We want to sell a cordless, tracked pool cleaner to people with a private pool, up to 150 m² and 3 m deep, who are tired of dragging a hose or a floating cable about. It has to scrub and suck up the dirt from floor, walls and waterline by itself, for three hours on a charge. It should hold at least 2.5 litres of leaves and sand, or 1 kg, and keep back grains down to 0.2 mm. Owners must be able to empty it without tools.

For the carton and the shed shelf it can be 500 mm long, 470 wide and 330 high at most, with everything that sticks out, and no more than 10.5 kg dry. People will haul it over the pool's edge with one hand while it's still full of water, so plan for that weight. It lives in chlorinated or salt water and then dries in the sun. It has to be IP68 at 3 m. And a child's finger, 8.6 mm across, must never reach the pump's blades, whatever side it comes from.

We're planning 50,000 a year. It should sell for about 700 euros, which leaves us some 190 euros for parts and assembly, so every extra motor or seal has to earn its place. We have our own moulding presses, a toolroom and an assembly hall. Within a day's drive there are suppliers for machining, die casting, sheet metal, stamping, extrusion, rubber, foam, springs, motors, batteries and electronics. Tell me early if something in here can't be done.

# The design

## What three hours at 3 m ask for

- **Energy:** I allow 65 W, most of it for the pump. Three hours take 195 Wh.
- **Pressure:** 1,000 × 9.81 × 3 = 29 kPa. On an upright wall of 224 × 81 mm that is 530 N.
- **Lifting out:** 9.5 kg dry plus about 14 litres of water weigh 230 N.
- **Climbing:** the flooded cleaner must sink, yet be light. I aim at 6 N under water, and the pump has to press it on the wall.

## Fitting it into 500 mm

The sealed box stands in front, the filter basket behind it, and the pump on top of the box. Between basket and rear brush hood only 16 mm are free. A 94 mm pump duct in line with the others would stretch the cleaner from 452 to about 530 mm.

| Choice | Taken | Alternative | Why it loses |
|---|---|---|---|
| Brush drive | from the wheels' ring gears | a motor for each roller | five sealed shafts, not three; the cost aim decides |
| Outlet | upward | to the rear | the jet would push along the wall, not onto it |
| Sealing | one box for motors, pack and board | a sealed can for each | more lids and cable entries to leak |
| Box material | plastic | aluminium | same 3 mm walls weigh some 0.6 kg more, which saved ballast makes up only in part, and need coating against salt |
| Pack | three cells in parallel | two | 25.2 V × 5.2 Ah / 65 W = 2.0 h |
| Emptying | basket lifted out of the top | hatch below | the owner must turn the wet cleaner over |
| Track tension | track moulded short | sprung idler | a moving axle on each side |

## Staying on the wall

A three-blade impeller, 72 mm across with 30 mm pitch, runs with 1 mm tip gap. At 2,550 rpm its screw advances 1.28 m/s. The expected 15 m³/h flow through the 74 mm bore at 1.0 m/s, which leaves a fair slip. I estimate 37 W at the shaft, or 0.14 N m; the motor gives 0.18.

The grille's openings have about 3,200 mm², so the jet leaves at 1.3 m/s and pushes with 4.2 kg/s × 1.3 = 5 N. That alone won't carry 6 N on wet tile. The suction under the floor must add the rest.

Two foam floats under the roof and a 0.37 kg steel plate under the box keep the cleaner upright. All hollows but the box flood.

## One gearmotor for a track and two brushes

Each gearmotor gives 0.6 N m at 120 rpm. A 12-tooth pinion in the front wheel's 48-tooth ring makes this 0.6 × 4 × 0.9 = 2.2 N m at 30 rpm, or 32 N at the track's 66.6 mm radius. The speed is 12.6 m/min.

Climbing takes 3 N a side, or 0.2 N m. What is left gives each brush half 0.22 N m, or 4.8 N at the fin tips. The brushes turn at 120 rpm. Their tips pass at 35 m/min over a floor that passes at 13, and so they scrub. The fins reach 0.9 mm past the floor line and bend.

The pinion's tooth force is 0.6 / 0.012 = 50 N. With a form factor of 0.3 the tooth root sees 50 / (15 × 2 × 0.3) = 6 MPa. A bush in the chassis carries the pinion beside its teeth; a 608 bearing holds the shaft in the box.

The track is 5.6 mm short on a 1,038 mm loop, which pulls about 22 N in each run. Rated drive shifts 16 N from one run to the other, so the slack one keeps 6 N when new. TPU relaxes when held stretched, and losing 6 N of the 22 leaves that run slack: the track must be moulded shorter or get a tensioner.

## Keeping the box dry

The box has 3 mm walls and outside ribs 26 mm apart across its middle. Its 3 mm silicone cord lies in a 2.3 mm groove and is squeezed by 23%. Fourteen screws hold the lid, and outside pressure helps them. Each of the three shafts has a double-lip seal outside its bearing. A valve vents gas at 0.3 bar if a cell fails.

## Dirt in, dirt out

Water enters a 170 × 30 mm inlet, lifts a silicone flap and passes foam and 180 micron mesh on all four walls. The flap keeps the dirt in when the cleaner is lifted out. The lid swings open by 100°, and the basket comes up by its bow.

For lifting, a 93 mm wide finger well lies behind the handle opening.

## Materials and processes

At 50,000 a year moulds pay for nearly everything. They ask for draft, even walls, and slides where a side has holes.

| Pieces | Material | Process |
|---|---|---|
| Chassis, shells, cover, lid, trims, handle rim, grille, wheel caps, side plates | ASA, for the sun | injection moulding |
| Wheels, pinions, axle discs, brush supports, hinge blocks, latch, slider | acetal, which hardly swells | injection moulding |
| Axle and pinion bushes | HDPE | injection moulding |
| Dry box, its lid, battery clamp | PC-ABS V0 | injection moulding; bearing and seal seats bored |
| Impeller; duct | PA6-GF30; ABS | injection moulding |
| Basket and lid, brush cores | PP | injection moulding |
| Panel housing, sensor pods | PC | injection moulding |
| Tracks | TPU | moulded endless |
| Brush skins, inlet skirt | EPDM | pressed |
| Box seal | silicone | moulded |
| Drain flaps; inlet flap | EPDM; silicone | die cut |
| Mesh; foam panels, battery pad | PP; foam | die cut |
| Floats | closed-cell foam | moulded |
| Ballast plate | stainless steel 316 | stamped, tumbled |
| Two boards | FR4 | etched, machine-placed |

Bought: motors with drivers, pack, bearings, seals, sockets, range sensors, valve, screws and small fittings.

## Leads and switching

Motor and pack leads stay in the box; those of the gearmotors and the pack lie in loops long enough to plug in with its lid lifted. Two keyed M12 plugs take the panel's and the charger's leads through the lid. The mode slider carries a magnet past reed switches, so nothing moves through a sealed wall. A reed must close to give power; an open lead means off.

## Building and servicing it

1. Fit flaps, skirt and ballast to the chassis.
2. Build and leak-test the box, add impeller and duct, and screw it in.
3. Add bushes, brushes, pinions and basket.
4. Plug in the leads of the finished shells, lower them, and screw on the grille.
5. Fit side plates and wheels, stretch on the tracks, clip on the caps.

With the caps off, the shell's side screws are reached through the wheels. Three screws free the grille, and under it lies the impeller's own screw.

## Check against the brief

- **Size:** met, 452 × 420 × 293 mm over fins, wheel caps and charging cap, against 500 × 470 × 330.
- **Mass:** not shown. An estimated 9.5 kg is under a tenth below 10.5, and a thicker grip adds to it, so the parts must be weighed.
- **Three hours:** to be tested. A new pack gives 197 Wh / 65 W = 3.0 h, with no reserve for ageing or for more brush drag than I allow. It needs 3.4 Ah cells of the same size, which cost more: worn to 80%, 25.2 × 10.2 × 0.8 / 65 = 3.2 h. That leaves only a twentieth for brush drag, so the power drawn on floor and wall must still be measured.
- **150 m²:** 12.6 m/min × 0.27 m of brush cover it in 44 minutes without overlap. To be tested, with steering software that isn't in the model yet.
- **Floor, walls, waterline:** to be tested. Grip on the wall and brush drag are the open points. The suction must be worked out for the waterline, where each litre lifted clear adds 10 N. The centre of buoyancy is only some 8 mm above that of mass.
- **2.5 litres, 1 kg:** room met, 2.9 litres inside the foam. Lifting the full basket, with 40 N on its bow, is to be tested.
- **0.2 mm grains:** to be tested. The 180 micron mesh holds them, but some 600 mm² of slits and vents bypass the basket, against 3,600 at its mouth. So a seventh of the openings lack a filter: every slit that moulding tolerances can open to 0.2 mm must be closed, those drawn at 0.15 too, and the vents must shut under the pump's suction, yet let the air out first, as 0.6 litres of it would keep the cleaner afloat.
- **Emptying without tools:** met, by a thumb latch and a clipped basket lid.
- **IP68 at 3 m:** to be tested. The box's front wall stands 0.6 mm from the gearboxes, beside the stiff end walls, and about 1.2 mm from the motors' bodies, where I expect 0.8 to 0.95 mm of movement. Tolerance and creep can use up the rest, so the wall needs stiffer ribs or more room.
- **One-handed lift, 230 N:** to be tested; I expect 22 MPa in the well's corners. A jerk can double that to 44 MPa, about where ASA yields, and drop 23.5 kg on someone's feet. The corners need thicker, rounder walls, worked out for that load in sun-aged ASA; they may cost finger room.
- **Child's finger:** met. The grille's widest openings narrow to 7.4 mm, and the gaps between the intake's vanes to 7.3 mm, both under 8.6.
- **Chlorine, salt, sun:** to be tested, first on the acetal wheels and pinions, which chlorine attacks; they may need another plastic.
- **190 euros at 50,000 a year:** not costed; pack, motors and moulds must be priced before release. Three motors, four equal wheels, one pinion in six places and no tensioner serve it.

Still open: a worn track can't be tightened without that tensioner; nothing brakes the cleaner if power fails on a wall, so the controller must bring it down before the pack runs low; and the box has no heat sink. Its air should run some 16 K over the water. The motors are slowed once the pack passes 50 °C, so its heat must be worked out for the warmest pool.

## A grip that could give, hours that fade, sand that slips by

The stronger grip, the larger cells, the closed slits, the self-closing vents, the tauter track and the mended box wall aren't in the model that follows yet. All of them hold up the release, the grip first.

design.py (build123d, millimetres) builds the pieces and their assembly, and ends with product, the parts list, where each made piece names the folder of its shop programs. Its other words: bodies: what moves as one, the first standing still; joins: how the copies of a body hold; joints: a tree, each at 0 in the pose drawn; after: joints that move first; holds_by: the pair that keeps a setting, or hand, or load; stops: copies that meet at the end of a range; couples: gears, screws, belts and cables; followers: pushed along until they touch; rolls: how it runs on the floor; cables: drawn only; order: each copy with the way it comes from, and how far; show: about six seconds of the product at work; comes_out: pulls right out; along: threaded on before the wire is fixed; in_place: wound, tied or threaded where it sits; limbs: a latch, tab or flap that bends as part of its piece; yearly: how many are made in a year; spec: the ratings, loads, sizes and flows of such a product; turn: leaves its place by turning; drives: what moves each axis; tools: tool points with their payload. Part 1 of 3:

FILE: design.py
"""Cordless tracked pool cleaner. z is up, the front looks toward -y, +x is its left side."""

import math
from functools import cache

from build123d import *


WALL, DRAFT, SEAM = 2.7, 0.6, 0.3
CLOSE = 0.15  # the gap wherever the suction room meets the pool
X, Y, Z = Vector(1, 0, 0), Vector(0, 1, 0), Vector(0, 0, 1)
SIDES = (1, -1)

# ---- Running gear
AXLE_Y, AXLE_Z = 155, 71
TRACK_X, TRACK_WIDTH = 183, 40
BAND_IN, BAND_OUT, LUG_TIP, LUG_WIDTH = 65.1, 68.1, 61.2, 34.4
TRACK_SHORT = 1.4  # at each end: the track is drawn as moulded, 0.5% short, and pulls 22 N in each run once it is stretched on
WHEEL_TEETH, SPAN_TEETH, GUIDE_WIDTH = 54, 40, 2.4  # one pitch, 7.75, on the wheels and on the straights
WHEEL_X, WHEEL_WIDTH, WHEEL_TIP, WHEEL_ROOT, RIM_IN = 163.5, 37, 65, 60.9, 58.2
HUB_BORE, HUB_OUT, HUB_END, WEB, WHEEL_GATE_R = 30, 35.5, 190, 3, 59.5
MODULE, RING_TEETH, PINION_TEETH, SHIFT, BACKLASH = 2, 48, 12, 0.3, 0.36
CENTRES, GEAR_RATIO = MODULE * (RING_TEETH - PINION_TEETH) / 2, RING_TEETH / PINION_TEETH
PINION_X, PINION_FACE, JOURNAL, PINION_NOSE, NOSE_FLATS = 164, 15, 16, 130, 12.4
CAP_R, CAP_X, CAP_CROWN, CAP_TURNS = 63, 200.7, 9, (178, 28, 95, 34)
CAP_RIM, SCOOP_FLAT, SCOOP_Z = (55.5, 4.8), 41, -2.2  # radius and height of the rim's inner edge; radius and level of the scoops' flat floor
ARM_HALF, ARM_ROOT, ARM_FLANK = 17.5, 28.5, 5  # degrees from an arm's middle to its corner on the rim; radius of the notch between two arms, and width of the flank there
POCKET_MOUTH, POCKET_FLOOR = ((16.5, 7.5), (22, 12.5), (54, 13)), ((24, 8, -0.4), (54, 12.2, 2.6))  # radius, half width and height
PLATE_X, PLATE_HALF, PLATE_CLEAR, PLATE_HORN, PLATE_STEP, PLATE_SWEEP = 202.5, 59.3, 67, 120.5, 74, 14
PLATE_FOOT_X, PLATE_FOOT_Y, AXLE_D, AXLE_SCREW_X, BUSH_D = 156.25, 102, 23.8, 172, 20
PEG, PLATE_PEG_Y = 5, 93.5  # pegs on the chassis locate the side plates and the dry box
BRUSH_Z, FINS, TABS, SLEEVE_R, CORE_R, FLANGE_R = 45, 18, 6, 31, 29, 33
BRUSH_FROM, BRUSH_TO, FLANGE_BACK, FLANGE = 2.5, 144.5, 1.3, 3.5  # both faces of a flange, from the end of its hub
FLOOD_HOLES, FLOOD_D, FLOOD_R = 6, 12, 19.7
BRUSH_R = BRUSH_Z + 0.9
BRUSH_Y = AXLE_Y + math.sqrt(CENTRES**2 - (AXLE_Z - BRUSH_Z) ** 2)
DRIVE_ANGLE = 30  # the motor's pinion, above the level behind the axle
DRIVE_Y = -AXLE_Y + CENTRES * math.cos(math.radians(DRIVE_ANGLE))
DRIVE_Z = AXLE_Z + CENTRES * math.sin(math.radians(DRIVE_ANGLE))

# ---- Skin. Apron and walls: z, half width, front y, rear y, fullness in front and behind; each group ends at a crease
WIDEST_Y, STATIONS = -40, [k / 10 for k in range(41)]
APRON = ((70, 160.3, -222, 222, 20, 20), (100, 159.8, -221, 219.5, 15, 15), (128, 159.3, -218, 214, 9.8, 9.6), (140, 159.1, -214, 211, 8.8, 8.8), (160, 158.7, -203, 205, 8, 8))
WALLS = (((133, 154.4, -213, 212, 7.6, 7.6), (152, 153.2, -203.5, 203, 6.8, 6.6), (166, 152.2, -197.5, 200, 6.2, 6.4), (185, 150.2, -190.5, 198, 5.7, 6.3), (206, 147.2, -185.3, 194, 5.2, 6.1), (240, 141, -179.3, 184, 4.8, 5.6)),
         ((240, 141, -179.3, 184, 4.8, 5.6), (278, 132, -157, 169, 4.8, 5.2)))
# The belt runs from the apron's crest in to a crease on the wall: a round ledge under the handle, a flare over each front wheel, a flat shoulder along the side
BELT = ((-203, 137, 151.5, 4), (-196, 133, 152, 3.6), (-185, 131, 152.5, 2.4), (-168, 141, 154, 1.2), (-150, 147, 156.5, 0.5), (-128, 152.5, 162, 0), (-100, 157.5, 169, 0),
        (-60, 152.5, 164, 0), (20, 142.5, 153.5, 0), (100, 133.5, 143, 0), (140, 131.5, 138, 0), (205, 131, 138, 0))  # y, z of crest and crease, bulge
ROLL = ((-205, 3), (-175, 4), (-140, 6), (-100, 10), (0, 11), (120, 13), (180, 15), (205, 16))  # y, and how far the round between wall and roof runs into each
RIDGE = ((-236, 226), (-175, 247.5), (-157, 253.5), (-136, 259), (-89, 265), (-40, 267), (10, 266), (45, 261), (80, 253), (112, 241), (140, 227.5), (170, 209), (195, 187), (236, 146))
CAMBER = ((0, -2), (60, -2.2), (86, -1.2), (104, 0), (118, -3), (130, -9), (140, -15.5), (160, -33), (180, -55))
CAMBER_SHARE = ((-236, 0.1), (-175, 0.15), (-140, 0.5), (-95, 0.9), (-40, 1), (236, 1))
LID_LIFT = ((-236, 0.2), (-30, 0.2), (45, 1.5), (145, 5), (236, 5))
SHELL_SEAM = ((-240, 214), (-122, 198), (-113, 177), (-104, 171), (140, 139.5), (240, 139.5))
COVER_SEAM = ((-122, 198), (-142, 280))
LEG_Z, SKIRT_Z = 75, 116
BODY_GATE, TOP_GATE, LID_GATE, COVER_TIP = (159.9, WIDEST_Y), 208.9, 144.6, 198.9  # flat lands, on which the gates are cut off flush
ARCH = ((145.6, 60), (145, 78), (142.5, 99), (133, 116), (112, 125.5), (70, 129.5), (0, 130.5))
REAR_ARCH = ((145.6, 60), (145, 78), (140, 95), (120, 103), (70, 105), (0, 105))
HANDLE = ((93, 153.5), (124, 187), (105, 192), (70, 194.5))
RIB_PITCH, RIBS, RIB_Y, PANEL_WALL_Y = 32, 8, -158.4, 154
RIM_BARB, RIM_BACK = 1.2, -166  # below the handle opening's edge, and the rim's rear end
ARCH_BEVEL, ARCH_Z, SCALLOP = (3.6, 1.9), 181, 1.5  # width and depth of the bevel; spring line and depth of the ribbed wall's arches
GRIP_HALF, GRIP_Y, GRIP_TOP, GRIP_WALL, GRIP_FLANGE, FOLD_Z = 46.4, -167.6, 224, 3.4, 5, 190  # the finger well behind the handle opening
RECESS_DEPTH, RECESS_ENDS, TRIM_WALL = 8.5, 2, 2.4  # the floor lies this far inside the side and the tail
REBATE, WELD_LAND, TRIM_GATE = 1.2, 7.5, (110, 172, 168)
# The frame round the recess, as brow, sill and nose: (y, z) of the trim's edge, of the crest and of the floor's edge
RECESS = (((-112.5, 237, -110.5, 237, -97, 234), (-107.5, 246.5, -106, 245, -94, 240.5), (-92, 251.5, -92, 249.5, -83, 243.5), (-60, 253, -60, 251, -54, 243.5), (-15, 251, -15, 249, -8, 239.5), (40, 243.5, 40, 241.5, 44, 231),
           (100, 229, 99.5, 227, 102, 215.5), (146, 210.5, 145, 208.5, 143, 198), (174, 190.5, 172.5, 189, 167, 181.5), (184, 169, 182, 168.5, 176, 166), (187, 141.5, 184, 144, 177, 154)),
          ((187, 141.5, 184, 144, 177, 154), (140, 142, 140, 149, 137, 161), (100, 146.5, 100, 156.5, 99, 168.5), (0, 159.5, 0, 175, 4, 186.5), (-101, 172.5, -94, 192.5, -83, 203)),
          ((-101, 172.5, -94, 192.5, -83, 203), (-111, 178.5, -100.5, 196.5, -88.5, 206), (-118, 197, -106, 209, -93, 215), (-116, 220, -109.5, 225, -96, 226), (-112.5, 237, -110.5, 237, -97, 234)))
RECESS_MIDDLE = Vector(140, 40, 205)
RIDGE_RISE = 0.3  # the crest stands out by this share of its distance from the trim's edge
MARKS = (((-81, 236), (-75, 218)), ((-68, 234), (-60, 211)), ((-54, 232), (-45, 205)))
NOTCH, NOTCH_Y = ((131.6, 231.5), (130.9, 209), (141.6, 208.5)), (-151.5, -150, -145.2)  # the pocket in each front corner: (x, z) and y of its apex, its deepest point and its outer corner
AIR_SLOT = (39, -157)
LAMP_PITCH, LAMP_Z, LAMP_D = 16.2, 230, 4.4
SLOT_LENGTH, SLOT_HEIGHT, SLOT_Z, KNOB, SLIDER_Y = 49, 11, 219, 7, -176.8
SLIDER_OVER = 0.5  # from each outer setting to the slot's end
SLIDER_TRAVEL = SLOT_LENGTH - KNOB - 2 * SLIDER_OVER
MAGNET, MAGNET_AT, RING_X = (6, 2), (-7, 2.8), -20  # on the slider
SLIDER_EDGES, DETENT_ARM, DETENT = (-8.9, 7), 14, 1
POD_X, POD_Z, POD_D, POD_BACK, POD_TURN = 84.5, 238.5, 16, -163, 32
POD_GATE_R = 6.9  # the gate lies on the pod's open end, over a notch in the socket's shoulder
PUMP_Y, GRILLE_D, GRILLE_Z, GRILLE_HEIGHT = -89, 84, 251, 12.8
GRILLE_VANES, GRILLE_RINGS = 9, ((13.2, 20.2), (22.4, 28.8), (31, 38.4))  # inner and outer radius of each ring of openings
GRILLE_SCREW_R, GUARD_VANES = 35, 28
PORT, PORT_Z, PORT_WELL, NUT, CAP_DEPTH = (-103, -88), 255, 42, 19, 8.3
BLANK_D, BLANK_Z, BEZEL = 30, 261, 3  # the blind well opposite the charging port, and the width of the ring round the outlet
LID_FRONT, LID_REAR, LID_HALF, LID_SEAT = -34, 146, (126, 117), 4.7
HINGE_X, HINGE_Y, HINGE_Z, HINGE_SCREW, HINGE_PIN, LID_OPEN = 72, -50, 255, 9, 4, 100
HINGE_ARMS = [s * HINGE_X + t * 5.8 for s in SIDES for t in SIDES]
LATCH_Y, LATCH_Z, LATCH_WIDTH, LATCH_DEPTH, LATCH_SCREW = 124, 236, 22, 40.5, (6.5, 94)

# ---- Chassis and inside
FLOOR_Z, TUB_IN, TUB_OUT, TUB_TOP, RIM_X = 14, 146, 149.2, 128, 159.5
HOOD = ((128.7, 60), (152.3, 96.2), (176, 96.2))
HOOD_LUGS = (-36, 0, 36)
SKIRT_SCREWS, SKIRT_SCREW_Z = (-160, 160), 107  # reached through the wheels' windows once the caps are off
TOP_SCREWS = ((144.2, -88), (145, 5), (145, 85), (70, 199))
BULKHEAD_Y, COVER_SCREW = -143, (108, 216)
PANEL_Y, PANEL_EAR = -173.4, (63, 231.5)
INLET, INLET_Y, THROAT_Z = (170, 30), 26, 40
SKIRT_HOLES = [(x, INLET_Y + y) for x in (-70, 70) for y in (-23, 23)]
DRAIN_X, DRAIN_Y, DRAIN_SCREW_Y = 126, 42, 8
SUPPORT_SCREW, SUPPORT_FOOT = (9, 118), 2.5
BALLAST = 3
BOX_HALF, BOX_FRONT, BOX_REAR, BOX_FLOOR, BOX_TOP, BOX_WALL = 112, -136.6, -35, 31, 164, 3  # inside sizes
BOX_COVE = 2.5  # the inside round along the floor and the front wall's folds
BOX_PEGS = ((0, -102), (70, -102))
BOX_FEET = [(x, y) for x in (-96, 96) for y in (-102, -50)]
BOX_RIB_PITCH, BOX_RIB, END_RIB, FLOOR_RIB = 26, 13, 24, 10  # ribs against the water's pressure, and how far they reach from the inside
END_SCREWS = (-88, -50)
BOX_SCREWS = [(x, y) for x in (-104, -52, 0, 52, 104) for y in (BOX_FRONT - 10.5, BOX_REAR + 10.5)] + [(s * (BOX_HALF + 10.5), y) for s in SIDES for y in END_SCREWS]
BOX_LID, SEAL_CORD, GROOVE = 3.5, 3, (4, 2.3)
MOTOR_X, MOTOR_D, MOTOR_OFFSET, MOTOR_PCD, MOTOR_LENGTH, MOTOR_RATIO = 111.1, 37, 7, 31, 78, 50
SHAFT_FLAT = 3  # from the axis
SHAFT_GRIP, SHAFT_LAND = 0.09, 3  # a D bore's interference and straight length
PINION_END_ROOM = 0.8  # the drive pinion's room outside its bush
MOTOR_PAD, SHAFT, SEAT, SEAL_SEAT, SEAT_WIDTH, SEAT_BOSS = 4.2, 8, 22, 24, 7, 29  # 608 bearings and 8 x 24 x 7 seals
BEARING_BORE = SEAT - 0.02
PUMP_D, PUMP_LENGTH, PUMP_PCD = 57, 55, 44
IMPELLER_D, IMPELLER_Z, BLADES, DUCT_BORE, DUCT_FOOT_R, DUCT_Z, DUCT_LIP = 72, 212, 3, 74, 56, 178, 16
BLADE_PITCH, BLADE_THICK, BLADE_EDGE = 30, 2.2, 0.9
BATTERY, BATTERY_Y, CLAMP_X = (132, 57, 70), -67.5, 79
BOARD, BOARD_AT, BOARD_HOLES = (72, 90), (73, -86), (31, 40)
PLUGS = {"battery": (8, -38), "charger": (-14, -38), "pump": (-27, -13), "left": (-27, 22), "right": (11, 40), "panel": (-12, 40)}  # on the main board
PANEL_BOARD, PANEL_BOARD_Z, PANEL_SEAT, TRAY_DEPTH = (100, 15), SLOT_Z + 15.5, 4.8, 9.4
PANEL_LEADS = ((38, 18.5, 5), (47, 17, 3), (-47, 17, 3))  # x, height above the slot and diameter: main lead, left and right pod
GROMMET = (16, 20, 2.5)  # groove, flanges and wall
BOX_SOCKETS, PLUG_TOP = ((-72, -112), (-72, -62)), 30  # for the panel's lead and the charger's
VALVE_AT, SOCKET_FLAT = (-72, -87), 5.4  # the flat keeps a socket from turning
RING_SEATS = {3: (5.5, 0.75), 4: (7.7, 1.15), 12: (15.7, 1.15)}  # by thread: diameter and depth of the counterbore that squeezes its O-ring by a quarter
SPACER = 5.6
BASKET, BASKET_Y, BASKET_FLOOR, BASKET_TOP = (200, 126), 49, 23, 178
FLOAT_X, FLOAT_PEG = 117, (15, 65)


# ---------------------------------------------------------------- Features that many pieces use
def curve(table, at, column=1):
    """A smooth curve through a table's rows that never overshoots them."""
    xs, ys = [r[0] for r in table], [r[column] for r in table]
    rates = [(b - a) / (q - p) for a, b, p, q in zip(ys, ys[1:], xs, xs[1:])]
    slopes = [rates[0], *(2 * p * q / (p + q) if p * q > 0 else 0 for p, q in zip(rates, rates[1:])), rates[-1]]
    k = max(0, min(sum(x <= at for x in xs) - 1, len(xs) - 2))
    h = xs[k + 1] - xs[k]
    t = (at - xs[k]) / h
    return (1 + 2 * t) * (1 - t) ** 2 * ys[k] + t * (1 - t) ** 2 * h * slopes[k] + t * t * (3 - 2 * t) * ys[k + 1] + t * t * (t - 1) * h * slopes[k + 1]


def polar(r, degrees):
    return r * math.cos(math.radians(degrees)), r * math.sin(math.radians(degrees))


def lean(height, degrees=DRAFT):
    return abs(height) * math.tan(math.radians(degrees))


def post(at, way, d, length, draft=DRAFT):
    """A round boss or core pin, d at its root and thinner toward its tip."""
    plane = Plane(origin=at, z_dir=way)
    return Solid.make_cone(d / 2, d / 2 - lean(length, draft), length, plane) if draft else Solid.make_cylinder(d / 2, length, plane)


def brick(xs, ys, zs):
    return Solid.make_box(*(abs(b - a) for a, b in (xs, ys, zs)), Plane((min(xs), min(ys), min(zs))))


def outline(points, radius=0):
    """A closed outline in XY, with its corners rounded."""
    wire = Wire.make_polygon([(u, v, 0) for u, v in points])
    return Face(wire).fillet_2d(radius, wire.vertices()).outer_wire() if radius else wire


def frame(us, vs, radius=0, inset=0):
    (u0, u1), (v0, v1) = sorted(us), sorted(vs)
    return outline([(u0 + inset, v0 + inset), (u1 - inset, v0 + inset), (u1 - inset, v1 - inset), (u0 + inset, v1 - inset)], radius and radius - inset)


def slab(xs, ys, zs, radius=0, draft=DRAFT):
    """A rib, pad or pocket: xs by ys at the first z, drawn in toward the second."""
    return Solid.make_loft([Pos(0, 0, z) * frame(xs, ys, radius, lean(z - zs[0], draft)) for z in zs], True)


def across(points, xs, radius=0):
    """A (y, z) outline drawn out along x."""
    return Solid.extrude(Face(Plane.YZ.offset(xs[0]) * outline(points, radius)), X * (xs[1] - xs[0]))


def along(wire, ys):
    """An (x, z) outline drawn out along y."""
    return Solid.extrude(Face(Plane.XZ.offset(-ys[0]) * wire), Y * (ys[1] - ys[0]))


def turned(points):
    """An (r, z) outline revolved about z."""
    return Solid.revolve(Face(Plane.XZ * outline(points)), 360, Axis.Z)


def both(points):
    return [(s * x, y) for x, y in points for s in SIDES]


def round_about(shape, count, start=0):
    return [Rot(0, 0, start + 360 * k / count) * shape for k in range(count)]


def flatted(d, flat, zs, second=None):
    """A peg or core pin with a flat on +x, and another on -x if asked for; its sizes are those at the first z, its root."""
    return post((0, 0, zs[0]), Z * (zs[1] - zs[0]), d, abs(zs[1] - zs[0])) & slab((-(second or d), flat), (-d, d), zs)


def peg(free, length):
    """Stands free for a way, and then enters its hole by this length, with a lead-in."""
    r = PEG / 2 - 0.03
    return turned([(0, 0), (r + lean(free), 0), (r - lean(length - 0.5), free + length - 0.5), (r - 0.5, free + length), (0, free + length)])


def peg_hole(depth, slotted):
    """Of each pair of holes for pegs, one is a slot along x."""
    r = PEG / 2 + 0.05
    return slab((-r - 0.6, r + 0.6), (-r, r), (0, depth), r - 0.2) if slotted else post((0, 0, 0), Z, 2 * r, depth)


def shaft_bore(mouth, floor):
    """A press seat for an 8 mm D shaft. It is straight at the floor and has draft from there on, so that it grips the last 7 of the shaft all round, flat and all."""
    land = floor - SHAFT_LAND
    rows = ((floor, 0), (land, 0), (mouth + 0.5, lean(land - mouth - 0.5, 0.52)), (mouth, 0.5))
    r, flat = (SHAFT - SHAFT_GRIP) / 2, SHAFT_FLAT - SHAFT_GRIP / 2
    bore = turned([(0, floor), *((r + ease, z) for z, ease in rows), (0, mouth)])
    return bore & along(outline([(-SHAFT, floor), *((flat + ease, z) for z, ease in rows), (-SHAFT, mouth)]), (-SHAFT, SHAFT))


def gear_outline(teeth, inner, outer, thick, phase=0):
    """Involute teeth from radius inner to outer, this thick on the pitch circle; one stands at phase."""
    pitch = MODULE * teeth / 2
    base = pitch * math.cos(math.radians(20))
    involute = lambda r: math.tan(a := math.acos(min(base / r, 1))) - a
    half = lambda r: math.degrees(thick / 2 / pitch + involute(pitch) - involute(r))
    radii, edges = [max(inner, base), (max(inner, base) + outer) / 2, outer], []
    for k in range(teeth):
        mid, step = phase + 360 * k / teeth, 360 / teeth
        up, down = ([polar(r, mid + s * half(r)) for r in radii] for s in (-1, 1))
        foot, next_foot = polar(inner, mid + half(inner)), polar(inner, mid + step - half(inner))
        edges += [Edge.make_three_point_arc(*up), Edge.make_line(up[2], down[2]), Edge.make_three_point_arc(*down[::-1])]
        if inner < base:
            edges += [Edge.make_line(down[0], foot), Edge.make_line(foot, next_foot), Edge.make_line(next_foot, polar(base, mid + step - half(base)))]
        else:
            edges.append(Edge.make_line(foot, next_foot))
    return Wire(edges)


# ---------------------------------------------------------------- The skin, from which the shells are cut
def wall_row(z, side=0.0, ends=0.0, rows=None):
    rows = rows or (APRON if z < WALLS[0][0][0] else WALLS[z > WALLS[0][-1][0]])
    half, front, rear, n_front, n_rear = (curve(rows, z, k) for k in range(1, 6))
    return half - side, WIDEST_Y - front - ends, rear - WIDEST_Y - ends, n_front, n_rear


def wall_x(y, z, side=0.0, ends=0.0):
    half, front, rear, n_front, n_rear = wall_row(z, side, ends)
    length, n = (front, n_front) if y < WIDEST_Y else (rear, n_rear)
    return half * (1 - (abs(y - WIDEST_Y) / length) ** n) ** (1 / n)


def wall_y(x, z, inset=0.0, rows=None):
    half, front, _, n, _ = wall_row(z, inset, inset, rows)
    return WIDEST_Y - front * (1 - (abs(x) / half) ** n) ** (1 / n)


def wall_point(station, z, side=0.0, ends=None, rows=None):
    """On the left wall. Station 0 is the middle of the front, 1 the front corner, 2 the widest place, 3 the rear corner and 4 the middle of the tail."""
    half, front, rear, n_front, n_rear = wall_row(z, side, side if ends is None else ends, rows)
    length, n = (-front, n_front) if station < 2 else (rear, n_rear)
    u, v = min(station, 4 - station, 1), min(abs(2 - station), 1)
    r = (abs(u) ** n + v**n) ** (1 / n)
    return Vector(half * u / r, WIDEST_Y + length * v / r, z)


def girdle(points):
    """A line all round the cleaner, through a point at each station and its mirror image."""
    return Wire([Edge.make_spline([(s * p.X, p.Y, p.Z) for p in points[::s]], [X * s, X * -s], parameters=STATIONS) for s in SIDES])


def level(z, side=0.0, ends=None, rows=None):
    return girdle([wall_point(t, z, side, ends, rows) for t in STATIONS])


def stacked(*groups):
    """A solid of lofts that stand on each other and meet in creases; its first and last lines are level."""
    faces = [face for lines in groups for face in Shell.make_loft(lines).faces()]
    return Solid(Shell([Face(groups[0][0]), *faces, Face(groups[-1][-1])])).fix()


@cache
def walls(side=0.0, ends=None):
    """The upright faces of the skin, set in by side and ends."""
    return stacked(*([level(rows[0][0] + (rows[-1][0] - rows[0][0]) * k / steps, side, ends, rows) for k in range(steps + 1)] for rows, steps in zip(WALLS, (8, 1))))


def station_y(station):
    return wall_point(station, HANDLE[0][1]).Y


def belt_section(station, inset):
    """Points up the apron to its crest, and points across the belt, which end inside the wall."""
    top, crease, bulge = (curve(BELT, station_y(station), column) for column in (1, 2, 3))
    foot = APRON[0][0]
    apron = [wall_point(station, foot + (top - inset / 2 - foot) * k / 6, inset, rows=APRON) for k in range(7)]
    crest, hollow = apron[-1], wall_point(station, crease - inset / 2, inset)
    knee = (crest + hollow) / 2 + Z * bulge * 1.4
    return apron, [crest * (1 - t) ** 2 + knee * 2 * t * (1 - t) + hollow * t * t for t in (0, 0.3, 0.6, 0.9, 1.2)]


@cache
def lower_body(inset=0.0):
    """The walls, standing in the apron and its belt."""
    apron, belt = ([girdle(row) for row in zip(*points)] for points in zip(*(belt_section(t, inset) for t in STATIONS)))
    return (stacked(apron, belt, [belt[-1], level(185, 25)]) + walls(inset)).solid()


def roof_z(x, y, inset=0.0, lid=False):
    top = lambda u, v: curve(RIDGE, v) + curve(CAMBER, abs(u)) * curve(CAMBER_SHARE, v) + lid * curve(LID_LIFT, v)
    return top(x, y) - inset * math.hypot(1, (top(x + 8, y) - top(x - 8, y)) / 16, (top(x, y + 8) - top(x, y - 8)) / 16)


@cache
def roof(inset=0.0, lid=False):
    """All that lies under the roof, or under the lid's higher top."""
    xs, sections = (-180, -160, -144, -130, -117, -103, -85, -55, 0, 55, 85, 103, 117, 130, 144, 160, 180), []
    for y in range(-234, 235, 18):
        top = [Vector(x, y, roof_z(x, y, inset, lid)) for x in xs]
        corners = [top[-1], (xs[-1], y, 60), (xs[0], y, 60), top[0]]
        sections.append(Wire([Edge.make_spline(top, parameters=list(xs)), *(Edge.make_line(p, q) for p, q in zip(corners, corners[1:]))]))
    return Solid.make_loft(sections)


def roll_section(station, inset):
    """Points across the round between wall and roof; it runs out just clear of each."""
    z = 230
    for _ in range(20):
        edge = wall_point(station, z, inset)
        z = roof_z(edge.X, edge.Y, inset)
    reach = curve(ROLL, station_y(station)) - 0.4 * inset
    inward = Z.cross(wall_point(station + 0.01, z, inset) - wall_point(station - 0.01, z, inset)).normalized()
    low, high = wall_point(station, z - 0.95 * reach, inset), edge + inward * 0.85 * reach
    high.Z = roof_z(high.X, high.Y, inset)
    knee = edge + ((low + high) / 2 - edge) * 0.2
    bend = [low * (1 - t) ** 2 + knee * 2 * t * (1 - t) + high * t * t for t in (0, 0.25, 0.5, 0.75, 1)]
    run_out = [low + (low - knee) * t - inward * 0.1 * reach * t * t for t in (1, 0.5)]
    return [run_out[0] - inward * 6, *run_out, *bend, *(high + (high - knee) * t for t in (0.5, 1))]


@cache
def skin(inset=0.0):
    rows = list(zip(*(roll_section(t, inset) for t in STATIONS)))
    clear, *lines = (girdle(row) for row in rows)
    roll = stacked([level(100, -15), clear], [clear, lines[0]], lines, [lines[-1], girdle([Vector(p.X, p.Y, 290) for p in rows[-1]])])
    return (walls(inset) & roof(inset) & roll).solid()


def seam_z(y):
    (y0, z0), (y1, z1) = next(pair for pair in zip(SHELL_SEAM, SHELL_SEAM[1:]) if y <= pair[1][0])
    return z0 + (z1 - z0) * (y - y0) / (y1 - y0)


def under_seam(down=0.0, reach=240):
    line = [(y - 0.8 * down, z - down) for y, z in SHELL_SEAM]
    return across([(-300, line[0][1]), *line, (300, line[-1][1]), (300, 0), (-300, 0)], (-reach, reach))


def ahead_of_seam(back=0.0, reach=240):
    (y0, z0), (y1, z1) = COVER_SEAM
    return across([(-300, 2 * z0 - z1), (2 * y0 - y1 + back, 2 * z0 - z1), (2 * y1 - y0 + back, 2 * z1 - z0), (-300, 2 * z1 - z0)], (-reach, reach))


def under_skirt(reach=240):
    edge = [(300, LEG_Z + SEAM), (197, LEG_Z + SEAM), (186, SKIRT_SCREW_Z - 7), (148, SKIRT_SCREW_Z - 7), (140, SKIRT_Z)]
    return across([*edge, *((-y, z) for y, z in edge[::-1]), (-300, 0), (300, 0)], (-reach, reach))


def arch(points, ys):
    top = Edge.make_spline([*((x, z) for x, z in points), *((-x, z) for x, z in points[-2::-1])])
    return along(Wire([top, Edge.make_line(top @ 1, top @ 0)]), ys)


def arch_bevel():
    """The bevel round the front arch, drawn out forward."""
    edge, (width, depth) = Edge.make_spline([*ARCH, *((-x, z) for x, z in ARCH[-2::-1])]), ARCH_BEVEL
    steps = [k / 40 for k in range(41)]

    def ring(share, y=None):
        points = [edge @ t + (edge % t).cross(Z) * width * share for t in steps]
        top = Edge.make_spline([(p.X, y or wall_y(p.X, p.Y, depth * (1 - share), APRON), p.Y) for p in points], parameters=steps)
        return Wire([top, Edge.make_line(top @ 1, top @ 0)])

    return Solid.make_loft([ring(-0.2, -200), ring(-0.2), ring(1.3), ring(1.3, -260)], True)


def handle_outline(inset=0.0):
    """The handle opening in (x, z), or a line further in."""
    corners = [*HANDLE, *((-x, z) for x, z in HANDLE[::-1])]
    normals = [Vector(p[1] - q[1], q[0] - p[0]).normalized() for p, q in zip(corners, corners[1:] + corners[:1])]
    moved = [Vector(*c) + (a + b) * (inset / (1 + a.dot(b))) for c, a, b in zip(corners, normals[-1:] + normals, normals)]
    face = Face(outline([(p.X, p.Y) for p in moved]))
    for pick, radius in ((lambda v: v.Y < 165, 16), (lambda v: abs(v.X) > 110, 4.4)):
        face = face.fillet_2d(radius - inset, [v for v in face.vertices() if pick(v)])
    return face.outer_wire()


def on_skin(y, z):
    """The point of the left side at (y, z), and the point under it on the trim's seat."""
    point, normal = max(skin().find_intersection_points(Axis((0, y, z), X)), key=lambda hit: hit[0].X)
    return point, point - X * REBATE / abs(normal.X)


def recess_section(row):
    """The corners of the trim's frame at one place: edge, crest and floor on its face, and the seat and the hollow behind it."""
    (edge, edge_seat), (crest, crest_seat) = on_skin(*row[:2]), on_skin(*row[2:4])
    floor, band = Vector(wall_x(*row[4:], RECESS_DEPTH, RECESS_ENDS), *row[4:]), math.dist(row[:2], row[2:4])
    crest += X * RIDGE_RISE * max(band - 2, 0)
    inward, behind = Vector(0, floor.Y - crest.Y, floor.Z - crest.Z).normalized(), X * -(TRIM_WALL + 0.4)
    seat = lambda way: edge_seat + (crest_seat - edge_seat) * (way / band)
    return {"edge": edge, "crest": crest, "slope": crest + (floor - crest) * 0.4, "deep": crest + (floor - crest) * 1.3,
            "beyond": seat(-0.6), "rebate": seat(-0.05), "land": seat(min(WELD_LAND, band + 0.1)), "window": seat(band),
            "crest back": crest + behind + inward * 0.5, "deep back": crest + (floor - crest) * 1.3 + behind}


@cache
def recess_runs():
    """Brow, sill and nose, each as sections by their distance along the crest."""
    runs = []
    for rows, steps in zip(RECESS, (3, 3, 2)):
        table = [(sum(math.dist(p[2:4], q[2:4]) for p, q in zip(rows[:k], rows[1:])), *row) for k, row in enumerate(rows)]
        places = [p[0] + (q[0] - p[0]) * k / steps for p, q in zip(table, table[1:]) for k in range(steps)] + [table[-1][0]]
        runs.append({at: recess_section([curve(table, at, column) for column in range(1, 7)]) for at in places})
    return runs


def recess_ring(corner, x=None, move=lambda point: point):
    """A line round the recess through one corner of each section; laid flat if x is given."""
    lines = [{at: move(section[corner]) for at, section in run.items()} for run in recess_runs()]
    return Wire([Edge.make_spline([(x or p.X, p.Y, p.Z) for p in line.values()], parameters=list(line)) for line in lines])


def ruled(*lines):
    return stacked(*zip(lines, lines[1:]))


def recess_floor(inset):
    return walls(RECESS_DEPTH + inset, RECESS_ENDS + inset) & ruled(recess_ring("slope", 64 - inset), recess_ring("slope", 170))


def lid_plan(inset=0.0, front=0.0, draft=1):
    """The lid's outline as an upright cut, narrower at the bottom."""
    def plan(z):
        t = inset + (250 - z) * math.tan(math.radians(draft))
        face = Face(outline([(LID_HALF[0] - t, LID_FRONT + front), (LID_HALF[1] - t, LID_REAR - t), (t - LID_HALF[1], LID_REAR - t), (t - LID_HALF[0], LID_FRONT + front)]))
        return Pos(0, 0, z) * face.fillet_2d(26 - t, face.vertices().sort_by(Axis.Y)[2:]).outer_wire()

    return Solid.make_loft([plan(190), plan(285)], True)


# ---------------------------------------------------------------- Shells
def deck_opening():
    return slab((-139, 139), (BULKHEAD_Y + 3.5, 134), (215, 125), 14, 0)


def handle_cut():
    return along(handle_outline(), (-260, -171))


def skirt_x(y):
    """The top of the chassis' boss, just inside the skirt."""
    return round(wall_x(y + math.copysign(3.7, y), SKIRT_SCREW_Z + 3.7, WALL, WALL) - 0.05, 1)


def skirt_holes(side):
    """Screw holes in the body shell's skirt, each with a flat seat."""
    return [post((side * x, y, SKIRT_SCREW_Z), X * side, d, 60, 0) for y in SKIRT_SCREWS for x, d in ((skirt_x(y) - 2, 4), (skirt_x(y) + 2.5, 7.4))]


def cover_holes():
    return [post((s * COVER_SCREW[0], BULKHEAD_Y + 5, COVER_SCREW[1]), -Y, 4, 130, 0) for s in SIDES]


def grommet_hole():
    x, z, _ = PANEL_LEADS[0]
    return post((x, BULKHEAD_Y + 5, SLOT_Z + z), -Y, GROMMET[0], 130, 0)


def fold_z(y):
    """Behind the grip, the top of the ribbed wall falls back at 45 degrees to let the fingers in."""
    return FOLD_Z + y + PANEL_WALL_Y + 1.7


def finger_rooms():
    """The finger well: under the grip's top flange, and over the fold. The two meet on a slant of 4 degrees."""
    lip, foot, rear = (GRIP_Y + GRIP_FLANGE, GRIP_TOP - 3), (GRIP_Y + 7.5, fold_z(GRIP_Y + 7.5)), BULKHEAD_Y - 0.3
    head = [f + 1.25 * (p - f) for p, f in zip(lip, foot)]
    under = Face(outline([(GRIP_Y - 8, 200), (GRIP_Y, 202.6), (GRIP_Y + 0.2, lip[1]), lip, foot, (GRIP_Y - 8, foot[1])]))
    under = under.fillet_2d(3.5, [v for v in under.vertices() if abs(v.X - GRIP_Y) < 1])
    over = across([foot, (rear, fold_z(rear)), (rear, head[1]), head], (-60, 60))
    xs, ys = (-GRIP_HALF, GRIP_HALF), (-190, -130)
    return Solid.extrude(Plane.YZ.offset(-60) * under, X * 120) & slab(xs, ys, (180, 230)), over & slab(xs, ys, (230, 180))


def pad_z(y):
    return seam_z(y) + 0.9


def make_body_shell():
    """Carries the brush arches, the handle, the ribbed wall and a deck for the cover and the top shell."""
    ledge, face = HOOD[-1][1] + WALL + 0.05, -PANEL_WALL_Y - 1.7
    ribs = [RIB_PITCH * (k - (RIBS - 1) / 2) for k in range(RIBS)]
    bays = [x + RIB_PITCH / 2 for x in ribs[:-1]]
    with BuildPart() as hanging:
        # inner walls hang from the deck, stand on the hoods and close the suction room
        add([slab((-165, 165), (y - 1.8, y + 1.8), (seam_z(y) + 1, ledge), draft=0.55) for y in (-PANEL_WALL_Y, PANEL_WALL_Y)])
        add(brick((-170, 170), (-170, 170), (1, TUB_TOP + CLOSE)) - between_sides(1, CLOSE), mode=Mode.SUBTRACT)
        add([slab((x - 1.5, x + 1.5), (RIB_Y - 1, 0.5 - PANEL_WALL_Y), (seam_z(RIB_Y), ledge), draft=0.55) for x in ribs])
        with BuildSketch(Plane.XZ.offset(PANEL_WALL_Y)):
            with Locations((0, ARCH_Z + 11)):
                Rectangle(RIB_PITCH * (RIBS - 1), 20)
            with Locations([(x, ARCH_Z) for x in bays]):
                Circle(RIB_PITCH / 2 - 1.1, mode=Mode.SUBTRACT)
        extrude(amount=1.7 + SCALLOP)
    with BuildPart() as shell:
        # cover and top shell land on the deck, inside a sunken seam line
        add([lower_body() & under_seam(), walls(1) & under_seam(-SEAM), brick((158, BODY_GATE[0]), (BODY_GATE[1] - 5, BODY_GATE[1] + 5), (SKIRT_Z - 1, SKIRT_Z + 3.2))])
        add((lower_body(WALL) & under_seam(WALL - SEAM)) - hanging.part, mode=Mode.SUBTRACT)
        skirt = under_skirt() - brick((-TUB_IN - 1, TUB_IN + 1), (-170, 170), (90, 140))
        add([skirt, deck_opening(), handle_cut(), arch(ARCH, (-260, -186)), arch(REAR_ARCH, (260, 186))], mode=Mode.SUBTRACT)
        add(arch_bevel(), mode=Mode.SUBTRACT)
        # the grip: a wall with a top flange, cheeks that run down onto two ribs, and ribs that round the lip off into a bar
        half, front, back = GRIP_HALF + WALL, GRIP_Y - GRIP_WALL, BULKHEAD_Y + 1
        cheeks = across([(front, seam_z(front) - 1), (front + 0.2, GRIP_TOP), (GRIP_Y + 6, GRIP_TOP), (back, GRIP_TOP - 10), (back, fold_z(back) - 3.8), (-PANEL_WALL_Y, fold_z(-PANEL_WALL_Y) - 3.8), (-PANEL_WALL_Y, 201)], (-60, 60))
        lip = Face(outline([(-185.6, HANDLE[-1][1] + 0.3), (-179.5, HANDLE[-1][1] + 0.6), (GRIP_Y - 1, 204), (-184, 205)]))
        lip = Solid.extrude(Plane.YZ.offset(-60) * lip.fillet_2d(9, lip.vertices().sort_by(Axis.X)[2:3]), X * 120)
        add(cheeks & slab((-half, half), (-190, -130), (200, 230)) + slab((-half, half), (-190, -130), (200, 180)))
        gusset = across([(-162.4, 202), (-160.6, 184), (-PANEL_WALL_Y, 184), (-PANEL_WALL_Y, 202)], (-60, 60))
        add([gusset & slab((s * (GRIP_HALF - 1), s * (half - 0.1)), (-190, -130), (203, 183)) for s in SIDES])
        add(finger_rooms(), mode=Mode.SUBTRACT)
        add([lip & slab((x - 1, x + 1), (-190, -160), (206, 190)) for x in range(-40, 41, 8)])
        # the arches go on up the fold
        relief = across([(y, fold_z(y) + z) for y, z in ((face - SCALLOP, 0), (face - SCALLOP, SCALLOP), (BULKHEAD_Y, SCALLOP), (BULKHEAD_Y, -1), (face, -1))], (-GRIP_HALF, GRIP_HALF))
        add(relief - [post((x, face + ARCH_Z - FOLD_Z, 170), Z, RIB_PITCH - 2.2, 50, 0) for x in bays[2:-2]])
        # bulkhead behind the front cover, with a hole for the panel's lead; pads for the top shell; vents for the air under the rear deck
        bulkhead = slab((-150, 150), (BULKHEAD_Y - 0.2, BULKHEAD_Y + 3), (seam_z(BULKHEAD_Y) - 1.5, 262)) & skin(WALL + CLOSE)
        add([bulkhead, *(post((x, y, pad_z(y)), -Z, 9.4, 4.3) for x, y in both(TOP_SCREWS))])
        holes = [post((x, y, pad_z(y) + 1), -Z, 4, 7, 0) for x, y in both(TOP_SCREWS)] + [post((x, 180, seam_z(180) + 1), -Z, 4, 5, 0) for x in (-100, 0, 100)]
        add([*holes, *skirt_holes(1), *skirt_holes(-1), *cover_holes(), grommet_hole()], mode=Mode.SUBTRACT)
    return shell.part


def notches(out=0.0):
    """A three-faced pocket in each front corner, grown by out. It opens toward the front, the way the cover is drawn."""
    apex, deep, outer = (Vector(x, y, z) for (x, z), y in zip(NOTCH, NOTCH_Y))
    back = Plane(deep, z_dir=(outer - deep).cross(apex - deep))
    ring = lambda y, grow: Plane.XZ.offset(-y) * outline([(deep.X - grow, deep.Z - grow), (150, deep.Z - grow), (150, 240), (apex.X - grow, 240)], 1 + out)
    pocket = Solid.make_loft([ring(-175, out + 0.6), ring(-135, out - 0.4)], True).split(back.offset(-out), Keep.TOP)
    return [pocket, pocket.mirror(Plane.YZ)]


def air_slot():
    return slab((AIR_SLOT[0] - 12, AIR_SLOT[0] + 12), (AIR_SLOT[1] - 3.5, AIR_SLOT[1] + 3.5), (246, 300), 3.4, 0)


def slot(out, start):
    """The switch slot, or the frame round it, from the slider's face forward."""
    return Plane(origin=(0, SLIDER_Y, SLOT_Z), x_dir=X, z_dir=-Y) * slab((-SLOT_LENGTH / 2 - out, SLOT_LENGTH / 2 + out), (-SLOT_HEIGHT / 2 - out, SLOT_HEIGHT / 2 + out), (start, 13), 2.5 + out, -DRAFT)


def make_front_cover():
    with BuildPart() as cover:
        add(skin())
        add(ahead_of_seam(-CLOSE), mode=Mode.INTERSECT)
        # frame round the switch slot, sockets for the pods and screw bosses
        inner = [slot(2, 0.1), *notches(TRIM_WALL)]
        inner += [post((s * POD_X, -185, POD_Z), Y, POD_D + 5, 185 + POD_BACK) for s in SIDES]
        inner += [post((s * COVER_SCREW[0], -180, COVER_SCREW[1]), Y, 7.4, 180 + BULKHEAD_Y - 0.1) for s in SIDES]
        inner += [post((s * PANEL_EAR[0], -185, PANEL_EAR[1]), Y, 6.6, 185 + PANEL_Y + 3) for s in SIDES]
        add([skin(WALL) - inner, under_seam(-SEAM)], mode=Mode.SUBTRACT)
        with BuildSketch(Plane.XZ.offset(170)):
            with Locations([(LAMP_PITCH * k, LAMP_Z) for k in range(-2, 3)]):
                Circle(LAMP_D / 2 + 0.15)
        extrude(amount=25, mode=Mode.SUBTRACT)
        add([post((s * POD_X, POD_BACK - 2, POD_Z), -Y, POD_D - 2 * lean(6), 30, -DRAFT) for s in SIDES], mode=Mode.SUBTRACT)
        add([post((s * POD_X, POD_BACK + 1, POD_Z), -Y, POD_D - 3, 4, 0) for s in SIDES], mode=Mode.SUBTRACT)
        add([forward(s * POD_X, POD_BACK + 1, POD_Z, -POD_TURN * s) * post((POD_GATE_R - 0.9, 0, 0), Z, 3.7, 4, 0) for s in SIDES], mode=Mode.SUBTRACT)
        add([post((s * COVER_SCREW[0], BULKHEAD_Y, COVER_SCREW[1]), -Y, 3, 32) & skin(WALL - 0.3) for s in SIDES], mode=Mode.SUBTRACT)
        add([post((s * PANEL_EAR[0], PANEL_Y + 3, PANEL_EAR[1]), -Y, 2.3, 8, 0) for s in SIDES], mode=Mode.SUBTRACT)
        add([slot(0, 0), *notches(), air_slot(), brick((-160, 160), (-135, -115), (190, COVER_TIP))], mode=Mode.SUBTRACT)
    return cover.part


def basket_opening():
    return slab((-111, 111), (LID_FRONT, LATCH_Y), (290, 190), 10, 0)


@cache
def make_left_trim():
    """The long recess of the side, with three slanted marks and a faceted ridge under it. Its edge is welded into a rebate of the top shell."""
    ring = recess_ring
    with BuildPart() as trim:
        add([ruled(ring("edge", 60), ring("edge"), ring("crest"), ring("deep"), ring("deep", 70)), recess_floor(0)])
        add(ruled(ring("beyond", 50), ring("beyond"), ring("land"), ring("crest back"), ring("deep back"), ring("deep back", 72)) + recess_floor(TRIM_WALL), mode=Mode.SUBTRACT)
        with BuildSketch(Plane.YZ.offset(120)):
            for (y0, z0), (y1, z1) in MARKS:
                with Locations(((y0 + y1) / 2, (z0 + z1) / 2)):
                    SlotCenterToCenter(math.hypot(y1 - y0, z1 - z0), 5, math.degrees(math.atan2(z1 - z0, y1 - y0)))
        add(extrude(amount=40, mode=Mode.PRIVATE) - walls(RECESS_DEPTH + 1.2, RECESS_ENDS), mode=Mode.SUBTRACT)
        # the sprue ends on a pip on the back
        add(post(TRIM_GATE, X, 3.6, wall_x(*TRIM_GATE[1:], RECESS_DEPTH + 1.2, RECESS_ENDS + 1.2) - TRIM_GATE[0], -1))
    return trim.part


def make_right_trim():
    return mirror(make_left_trim(), Plane.YZ)


def trim_seat():
    """The left window with its rebate, as far in as the wall's bosses reach."""
    ring, sunk = recess_ring, lambda point: point - X * 0.02
    narrower = lambda point: point + (RECESS_MIDDLE - point) * 0.012
    return ruled(ring("window", 105, narrower), ring("window", move=sunk), ring("rebate", move=sunk), ring("rebate", 175)) - lid_plan(-4.2, -1)


def hinge_screws():
    return both([(HINGE_X, HINGE_Y + s * HINGE_SCREW) for s in SIDES])


def grille_top():
    """The plane in which the outlet ends; it slopes with the roof."""
    slope = math.degrees(math.atan((curve(RIDGE, PUMP_Y + 40) - curve(RIDGE, PUMP_Y - 40)) / 80))
    return Plane.XY.offset(GRILLE_HEIGHT).rotated((slope, 0, 0))


def outlet_ring(d, draft):
    return Pos(0, PUMP_Y, GRILLE_Z) * post((0, 0, 0), Z, d, 20, draft).split(grille_top().offset(0.3), Keep.BOTTOM)


def wells(out):
    """The wells in the roof, of the charging port and the blind one opposite, grown by out."""
    return [post((*PORT, PORT_Z - out), Z, PORT_WELL - 1 + 1.85 * out, 25, -1), post((-PORT[0], PORT[1], BLANK_Z - out), Z, BLANK_D + 1.85 * out, 25, -1)]


def make_top_shell():
    """Roof and sides, with the windows of the trims, the lid's seat, the outlet and the well of the charging port."""
    small = [(x, y, HINGE_Z - 2) for x, y in hinge_screws()]
    seat, sides = trim_seat(), both(TOP_SCREWS[:3])
    tube = float_peg(0) - slab((-2.9, 2.9), (FLOAT_PEG[0] + 1.6, FLOAT_PEG[1] - 1.6), (float_top(40) - 19, 270), 2.5)
    with BuildPart() as room:
        add(skin(WALL))
        # the wall of the lid's seat is thicker, and leads the melt from the tail to the front
        add([lid_plan(-WALL - 1, 0.5) - roof(LID_SEAT + WALL), *wells(WALL)], mode=Mode.SUBTRACT)
        # bosses for the deck and the hinges, and pegs for the floats
        bosses = [post((x, y, pad_z(y)), Z, 7, 34, -DRAFT) for x, y in both(TOP_SCREWS)] + [post(at, Z, 6, 17, -DRAFT) for at in small]
        webs = [slab((x, math.copysign(160, x)), (y - 1.1, y + 1.1), (pad_z(y) + 33, pad_z(y) + 1)) for x, y in sides]
        # a rib on each side of a hinge bears the open lid; the inner one is notched for the pin
        rib = lambda x: slab((x - 1.2, x + 1.2), (HINGE_Y - 22, LID_FRONT - 0.2), (268, HINGE_Z - 3.5))
        notch = slab((-70, 70), (HINGE_Y - 3, HINGE_Y + 3), (HINGE_Z - 4, HINGE_Z + 2.6), draft=2)
        webs += [rib(s * (HINGE_X + 10)) for s in SIDES] + [rib(s * (HINGE_X - 10)) - notch for s in SIDES]
        add(bosses + webs + [Pos(s * FLOAT_X, 0) * tube for s in SIDES], mode=Mode.SUBTRACT)
    with BuildPart() as shell:
        add([skin(), outlet_ring(GRILLE_D + 0.7 + 2 * BEZEL, 3), brick((-5.5, 5.5), (TOP_GATE - 2.5, TOP_GATE), (138, seam_z(TOP_GATE) + 3.5))])
        add([under_seam(-SEAM), ahead_of_seam()], mode=Mode.SUBTRACT)
        add([lid_plan() - roof(LID_SEAT), *wells(0)], mode=Mode.SUBTRACT)
        add(room.part, mode=Mode.SUBTRACT)
        add([seat, seat.mirror(Plane.YZ)], mode=Mode.SUBTRACT)
        holes = [post((x, y, pad_z(y) - 0.1), Z, 2.9, depth) for (x, y), depth in zip(sides, (19, 19, 14, 14, 10.2, 10.2))]
        holes += [post((x, y, pad_z(y) - 0.1), Z, 2.9, 26) & walls(WALL - 0.3) for x, y in both(TOP_SCREWS[3:])]
        holes += [post((x, y, z), Z, 2.3, roof_z(x, y, 1.9) - z, 0) for x, y, z in small]
        add([basket_opening(), post((0, PUMP_Y, GRILLE_Z), Z, GRILLE_D + 0.7, 30), post((*PORT, 245), Z, 22.4, 15, 0), *holes], mode=Mode.SUBTRACT)
        # the lid's front edge closes on a ledge; the notches for its arms let the air out
        ledge = brick((-122, 122), (LID_FRONT - 2, LID_FRONT + 4), (240, 270)) + brick((-128, 128), (LID_FRONT - 2, LID_FRONT + 1), (240, 270))
        add((ledge & roof(2.3 + CLOSE)) - roof(LID_SEAT + 0.5))
        notch = lambda z: [(LID_FRONT + 5, z - 9), (LID_FRONT - 2, z - 9), (LID_FRONT - 2, z), (LID_FRONT - 4, z + 3), (LID_FRONT + 5, z + 3)]
        add([across(notch(roof_z(x, LID_FRONT - 2, 1)), (x - 2.5, x + 2.5)) for x in HINGE_ARMS], mode=Mode.SUBTRACT)
    return shell.part


def float_top(y):
    return 244 - 0.2 * y


def float_peg(inset):
    return slab((inset - 5, 5 - inset), (FLOAT_PEG[0] + inset - 0.5, FLOAT_PEG[1] - inset + 0.5), (262, float_top(40) - 18 - inset / 2), 4.6 - inset)


def hinge_holes(side):
    return post((side * (HINGE_X - 10), HINGE_Y, HINGE_Z), X * side, HINGE_PIN + 0.25, 100, 0)

def hinge_arm(x):
    """A goose-neck, whose throat opens upward by 3 degrees a side. Its leg meets the roof's edge when the lid is open, so that all four share the load."""
    edge = Vector(LID_FRONT - 2 - HINGE_Y, roof_z(abs(x) - 1.6, LID_FRONT - 2, WALL) - HINGE_Z)
    leg = round(edge.dot(Vector(polar(1, LID_OPEN))) - lean(edge.dot(Vector(polar(1, LID_OPEN - 90))), 3) - 0.01, 2)
    corners = ((-leg - 1.2, 0), (-4, -30), (25, -31.5), (36, 9), (17.8, 9), (17.8 - lean(28.5, 3), -19.5), (leg + lean(19.5, 3), -19.5), (leg, 0))
    return across([(HINGE_Y + y, HINGE_Z + z) for y, z in corners], (x - 5, x + 5)) + post((x - 5, HINGE_Y - 0.6, HINGE_Z), X, 2 * leg + 1.2, 10, 0)


def make_lid():
    with BuildPart() as lid:
        # its rear edge swings outward as it lifts, and has a wider gap
        add(((Pos(0, -0.5) * lid_plan(0.6, 2.3) + brick((-5, 5), (LID_GATE - 2, LID_GATE), (roof_z(0, LID_GATE, 3.3, True), 240))) & roof(0, True)) - roof(LID_SEAT - 0.1))
        # a collar round the latch's window closes on the seat
        collar = slab((-LATCH_WIDTH / 2 - 2.6, LATCH_WIDTH / 2 + 2.6), (LATCH_Y - 8.5, LATCH_Y + 14), (250, 215))
        add((lid_plan(3.4, -5, -1) & roof(2.5, True)) - collar, mode=Mode.SUBTRACT)
        # two pairs of goose-neck arms lift the lid clear of the roof; each runs out in a rib
        for x in HINGE_ARMS:
            add(hinge_arm(x) & slab((x - 2, x + 2), (-80, 0), (HINGE_Z + 12, HINGE_Z - 33)))
            root = [(y, roof_z(x, y, 1.3, True)) for y in range(HINGE_Y + 26, HINGE_Y + 120, 23)]
            add(across([(root[0][0], HINGE_Z - 6), *root, (root[-1][0], root[-1][1] - 2.5)], (x - 2, x + 2)) & slab((x - 1.1, x + 1.1), (-40, 90), (HINGE_Z + 12, HINGE_Z - 8)))
        # a rib ties the arms together and stiffens the front edge
        add(slab((-HINGE_ARMS[0], HINGE_ARMS[0]), (HINGE_Y + 22, HINGE_Y + 24), (HINGE_Z + 12, HINGE_Z - 2)) & roof(1.3, True))
        add([hinge_holes(s) for s in SIDES], mode=Mode.SUBTRACT)
        # window for the latch's tab and a fingertip behind it, and the latch's two bosses
        add(slab((-LATCH_WIDTH / 2 - 0.3, LATCH_WIDTH / 2 + 0.3), (LATCH_Y - 8.5, LATCH_Y + 12), (220, 260), 0, 0), mode=Mode.SUBTRACT)
        add([post((x, y, LATCH_Z), Z, 6, roof_z(x, y, 1.3, True) - LATCH_Z, -DRAFT) for x, y in both([LATCH_SCREW])])
        add([post((x, y, LATCH_Z), Z, 2.3, roof_z(x, y, 2.4, True) - LATCH_Z, 0) for x, y in both([LATCH_SCREW])], mode=Mode.SUBTRACT)
    return lid.part


def rim_barbs():
    return [(x, wall_y(abs(x) + 6, HANDLE[0][1], WALL) + 0.3, HANDLE[0][1]) for x in (-75, -25, 25, 75)]


def rim_gap():
    """The rim is open at the top, and its tips lie in the opening's corners."""
    gap = outline([(-127, 196), (-122, 187.6), (-114, 183.6), (114, 183.6), (122, 187.6), (127, 196)])
    return Solid.make_loft([Plane.XZ.offset(-y) * (Pos(0, z) * gap) for y, z in ((-210, -1.6), (-160, 1.1))], True)


def make_handle_rim():
    ring = lambda inset, y: Plane.XZ.offset(-y) * handle_outline(inset)
    with BuildPart() as rim:
        add(Solid.make_loft([ring(0.5, -208), ring(0.05, RIM_BACK)], True))
        add(Solid.make_loft([ring(4, -209), ring(3.5, RIM_BACK + 1)], True), mode=Mode.SUBTRACT)
        add(walls(-0.6), mode=Mode.INTERSECT)
        add(across([(-183, 150), (RIM_BACK - 0.2, 186), (RIM_BACK - 0.2, 200), (-150, 200), (-150, 150)], (-130, 130)), mode=Mode.SUBTRACT)
        add(rim_gap(), mode=Mode.SUBTRACT)
        # barbs catch behind the wall, and a peg on each wing butts against the outermost rib
        add([post((s * RIB_PITCH * (RIBS - 1) / 2, -174, 176.8), Y, 3.1, 174 + RIB_Y - 0.85) for s in SIDES])
        add([across([(y, z + 1), (y, z - RIM_BARB), (y + 1, z - RIM_BARB), (y + 8, z + 1)], (x - 6, x + 6)) for x, y, z in rim_barbs()])
    return rim.part


# ---------------------------------------------------------------- Running gear, each but the brush support built with its axis along z, outward
def track_places(count):
    """Evenly spaced places on the band's middle line, from the top: a point on the axles' line and the outward direction."""
    end, r = AXLE_Y - TRACK_SHORT, (BAND_IN + BAND_OUT) / 2
    half_loop = 2 * end + math.pi * r
    for k in range(count):
        half, t = divmod(end + 2 * half_loop * k / count, half_loop)
        yield Rot(0, 0, 180 * half) * Pos(end - min(t, 2 * end), 0) * Rot(0, 0, 90 + math.degrees(max(t - 2 * end, 0) / r))


def make_track():
    """Of 90 Shore A polyurethane, which the rated pull stretches by less than 1%."""
    lugs, span = 2 * SPAN_TEETH + WHEEL_TEETH, 2 * (AXLE_Y - TRACK_SHORT)
    with BuildPart() as track:
        with BuildSketch():
            SlotCenterToCenter(span, 2 * BAND_OUT)
            SlotCenterToCenter(span, 2 * BAND_IN, mode=Mode.SUBTRACT)
        extrude(amount=TRACK_WIDTH / 2, both=True)
        rib = Solid.make_loft([Plane.YZ.offset(r) * frame((-w, w), (-h, h)) for r, w, h in ((BAND_OUT - 0.3, 2.9, TRACK_WIDTH / 2 - 0.3), (AXLE_Z, 1.5, TRACK_WIDTH / 2 - 2))], True)
        add([place * rib for place in track_places(lugs // 2)])
        # lugs for the wheels' teeth, which end inside the caps' rims, and a guide rib that runs in the wheels' grooves
        with BuildSketch():
            SlotCenterToCenter(span, 2 * BAND_IN + 1)
            SlotCenterToCenter(span, 2 * LUG_TIP + 0.6, mode=Mode.SUBTRACT)
        extrude(amount=GUIDE_WIDTH / 2, both=True)
        lug = Solid.extrude(Face(outline([(BAND_IN + 0.3, 2.3), (LUG_TIP, 1.3), (LUG_TIP, -1.3), (BAND_IN + 0.3, -2.3)])), Z * LUG_WIDTH)
        add([place * Pos(0, 0, -LUG_WIDTH / 2) * lug for place in track_places(lugs)])
    return track.part


def wheel_outline(ease):
    """The rim's teeth, with a gap for a lug at 90 degrees."""
    corners = [(WHEEL_ROOT - ease, -1.65 - ease), (WHEEL_ROOT - ease, 1.65 + ease)]
    corners = [(WHEEL_TIP - ease, -2.6 - ease), *corners, (WHEEL_TIP - ease, 2.6 + ease)]
    return outline([polar(r, 90 + 360 * k / WHEEL_TEETH + math.degrees(v / r)) for k in range(WHEEL_TEETH) for r, v in corners])


def guide_groove(root):
    half = lambda r: WEB / 2 + 0.1 + lean(r - WHEEL_ROOT + 1, 6)
    return turned([(root, -half(root)), (WHEEL_TIP + 1, -half(WHEEL_TIP + 1)), (120, -half(WHEEL_TIP + 1)), (120, half(WHEEL_TIP + 1)), (WHEEL_TIP + 1, half(WHEEL_TIP + 1)), (root, half(root))])


def make_wheel():
    """Toothed rim, ring gear, four spokes and hub; z = 0 is the track's middle."""
    low, high, gap = WHEEL_X - TRACK_X, WHEEL_X + WHEEL_WIDTH - TRACK_X, math.pi * MODULE / 2 + 2 * SHIFT * MODULE * math.tan(math.radians(20)) + BACKLASH / 2
    pitch, web, hub = MODULE * RING_TEETH / 2, WEB / 2, HUB_END - TRACK_X
    with BuildPart() as wheel:
        Cylinder(WHEEL_ROOT - 0.1, WEB)
        for start, end in ((-web, low), (web, high)):
            add(Solid.make_loft([Pos(0, 0, start) * wheel_outline(0.02), Pos(0, 0, end) * wheel_outline(0.2)], True))
        add(guide_groove(WHEEL_ROOT - 0.3), mode=Mode.SUBTRACT)
        add(turned([(0, web), (RIM_IN - 0.2, web), (RIM_IN, high - 3.3), (RIM_IN - 0.6, high - 3.2), (RIM_IN - 0.6, high - 2.2), (RIM_IN, high), (0, high)]), mode=Mode.SUBTRACT)
        add(turned([(pitch + 5.6, -web), (RIM_IN - 0.2, -web), (RIM_IN, low), (pitch + 5.4, low)]), mode=Mode.SUBTRACT)
        add(Solid.make_loft([Pos(0, 0, z) * gear_outline(RING_TEETH, pitch - 1.2 + e, pitch + 3.1 + e, gap + 2 * e) for z, e in ((-web, 0), (low, 0.17))], True), mode=Mode.SUBTRACT)
        add([post((0, 0, -web), -Z, HUB_OUT, -web - low + 1.4), post((0, 0, web), Z, HUB_OUT, hub - web)])
        add(post((0, 0, RIM_X - TRACK_X), Z, HUB_BORE, HUB_END - RIM_X), mode=Mode.SUBTRACT)
        with BuildSketch(Plane.XY.offset(-web)) as windows:
            Circle(pitch - 4)
            Circle(HUB_OUT / 2 + 5, mode=Mode.SUBTRACT)
            Rectangle(2 * pitch, 20, mode=Mode.SUBTRACT)
            Rectangle(20, 2 * pitch, mode=Mode.SUBTRACT)
            fillet(windows.vertices(), 4)
        extrude(amount=WEB, mode=Mode.SUBTRACT)
        add(round_about(slab((HUB_OUT / 2 - 1, RIM_IN + 1), (-1, 1), (web, hub - 1)), 4))
        # the gate lies on a pip on the rim's inner face, where nothing runs
        add(post((WHEEL_GATE_R, 0, low), -Z, 2.4, 1.4))
    return wheel.part


def cap_dome(down, reach, edge):
    """The crowned disc from which the arms are cut, set down by so much. Its crown reaches to this radius, and edge gives its outline from there on."""
    crown = Edge.make_tangent_arc((0, 0, CAP_CROWN - down), X, (reach, 0, CAP_CROWN - down - (CAP_CROWN - CAP_RIM[1]) * (reach / CAP_RIM[0]) ** 2))
    rim = [] if down else [Edge.make_tangent_arc(crown @ 1, crown % 1, (CAP_R - 0.05, 0, 1.4))]
    corners = [[crown, *rim][-1] @ 1, *((r, 0, z) for r, z in edge), (0, 0, edge[-1][1]), crown @ 0]
    return Solid.revolve(Face(Wire([crown, *rim, *(Edge.make_line(p, q) for p, q in zip(corners, corners[1:]))])), 360, Axis.Z)
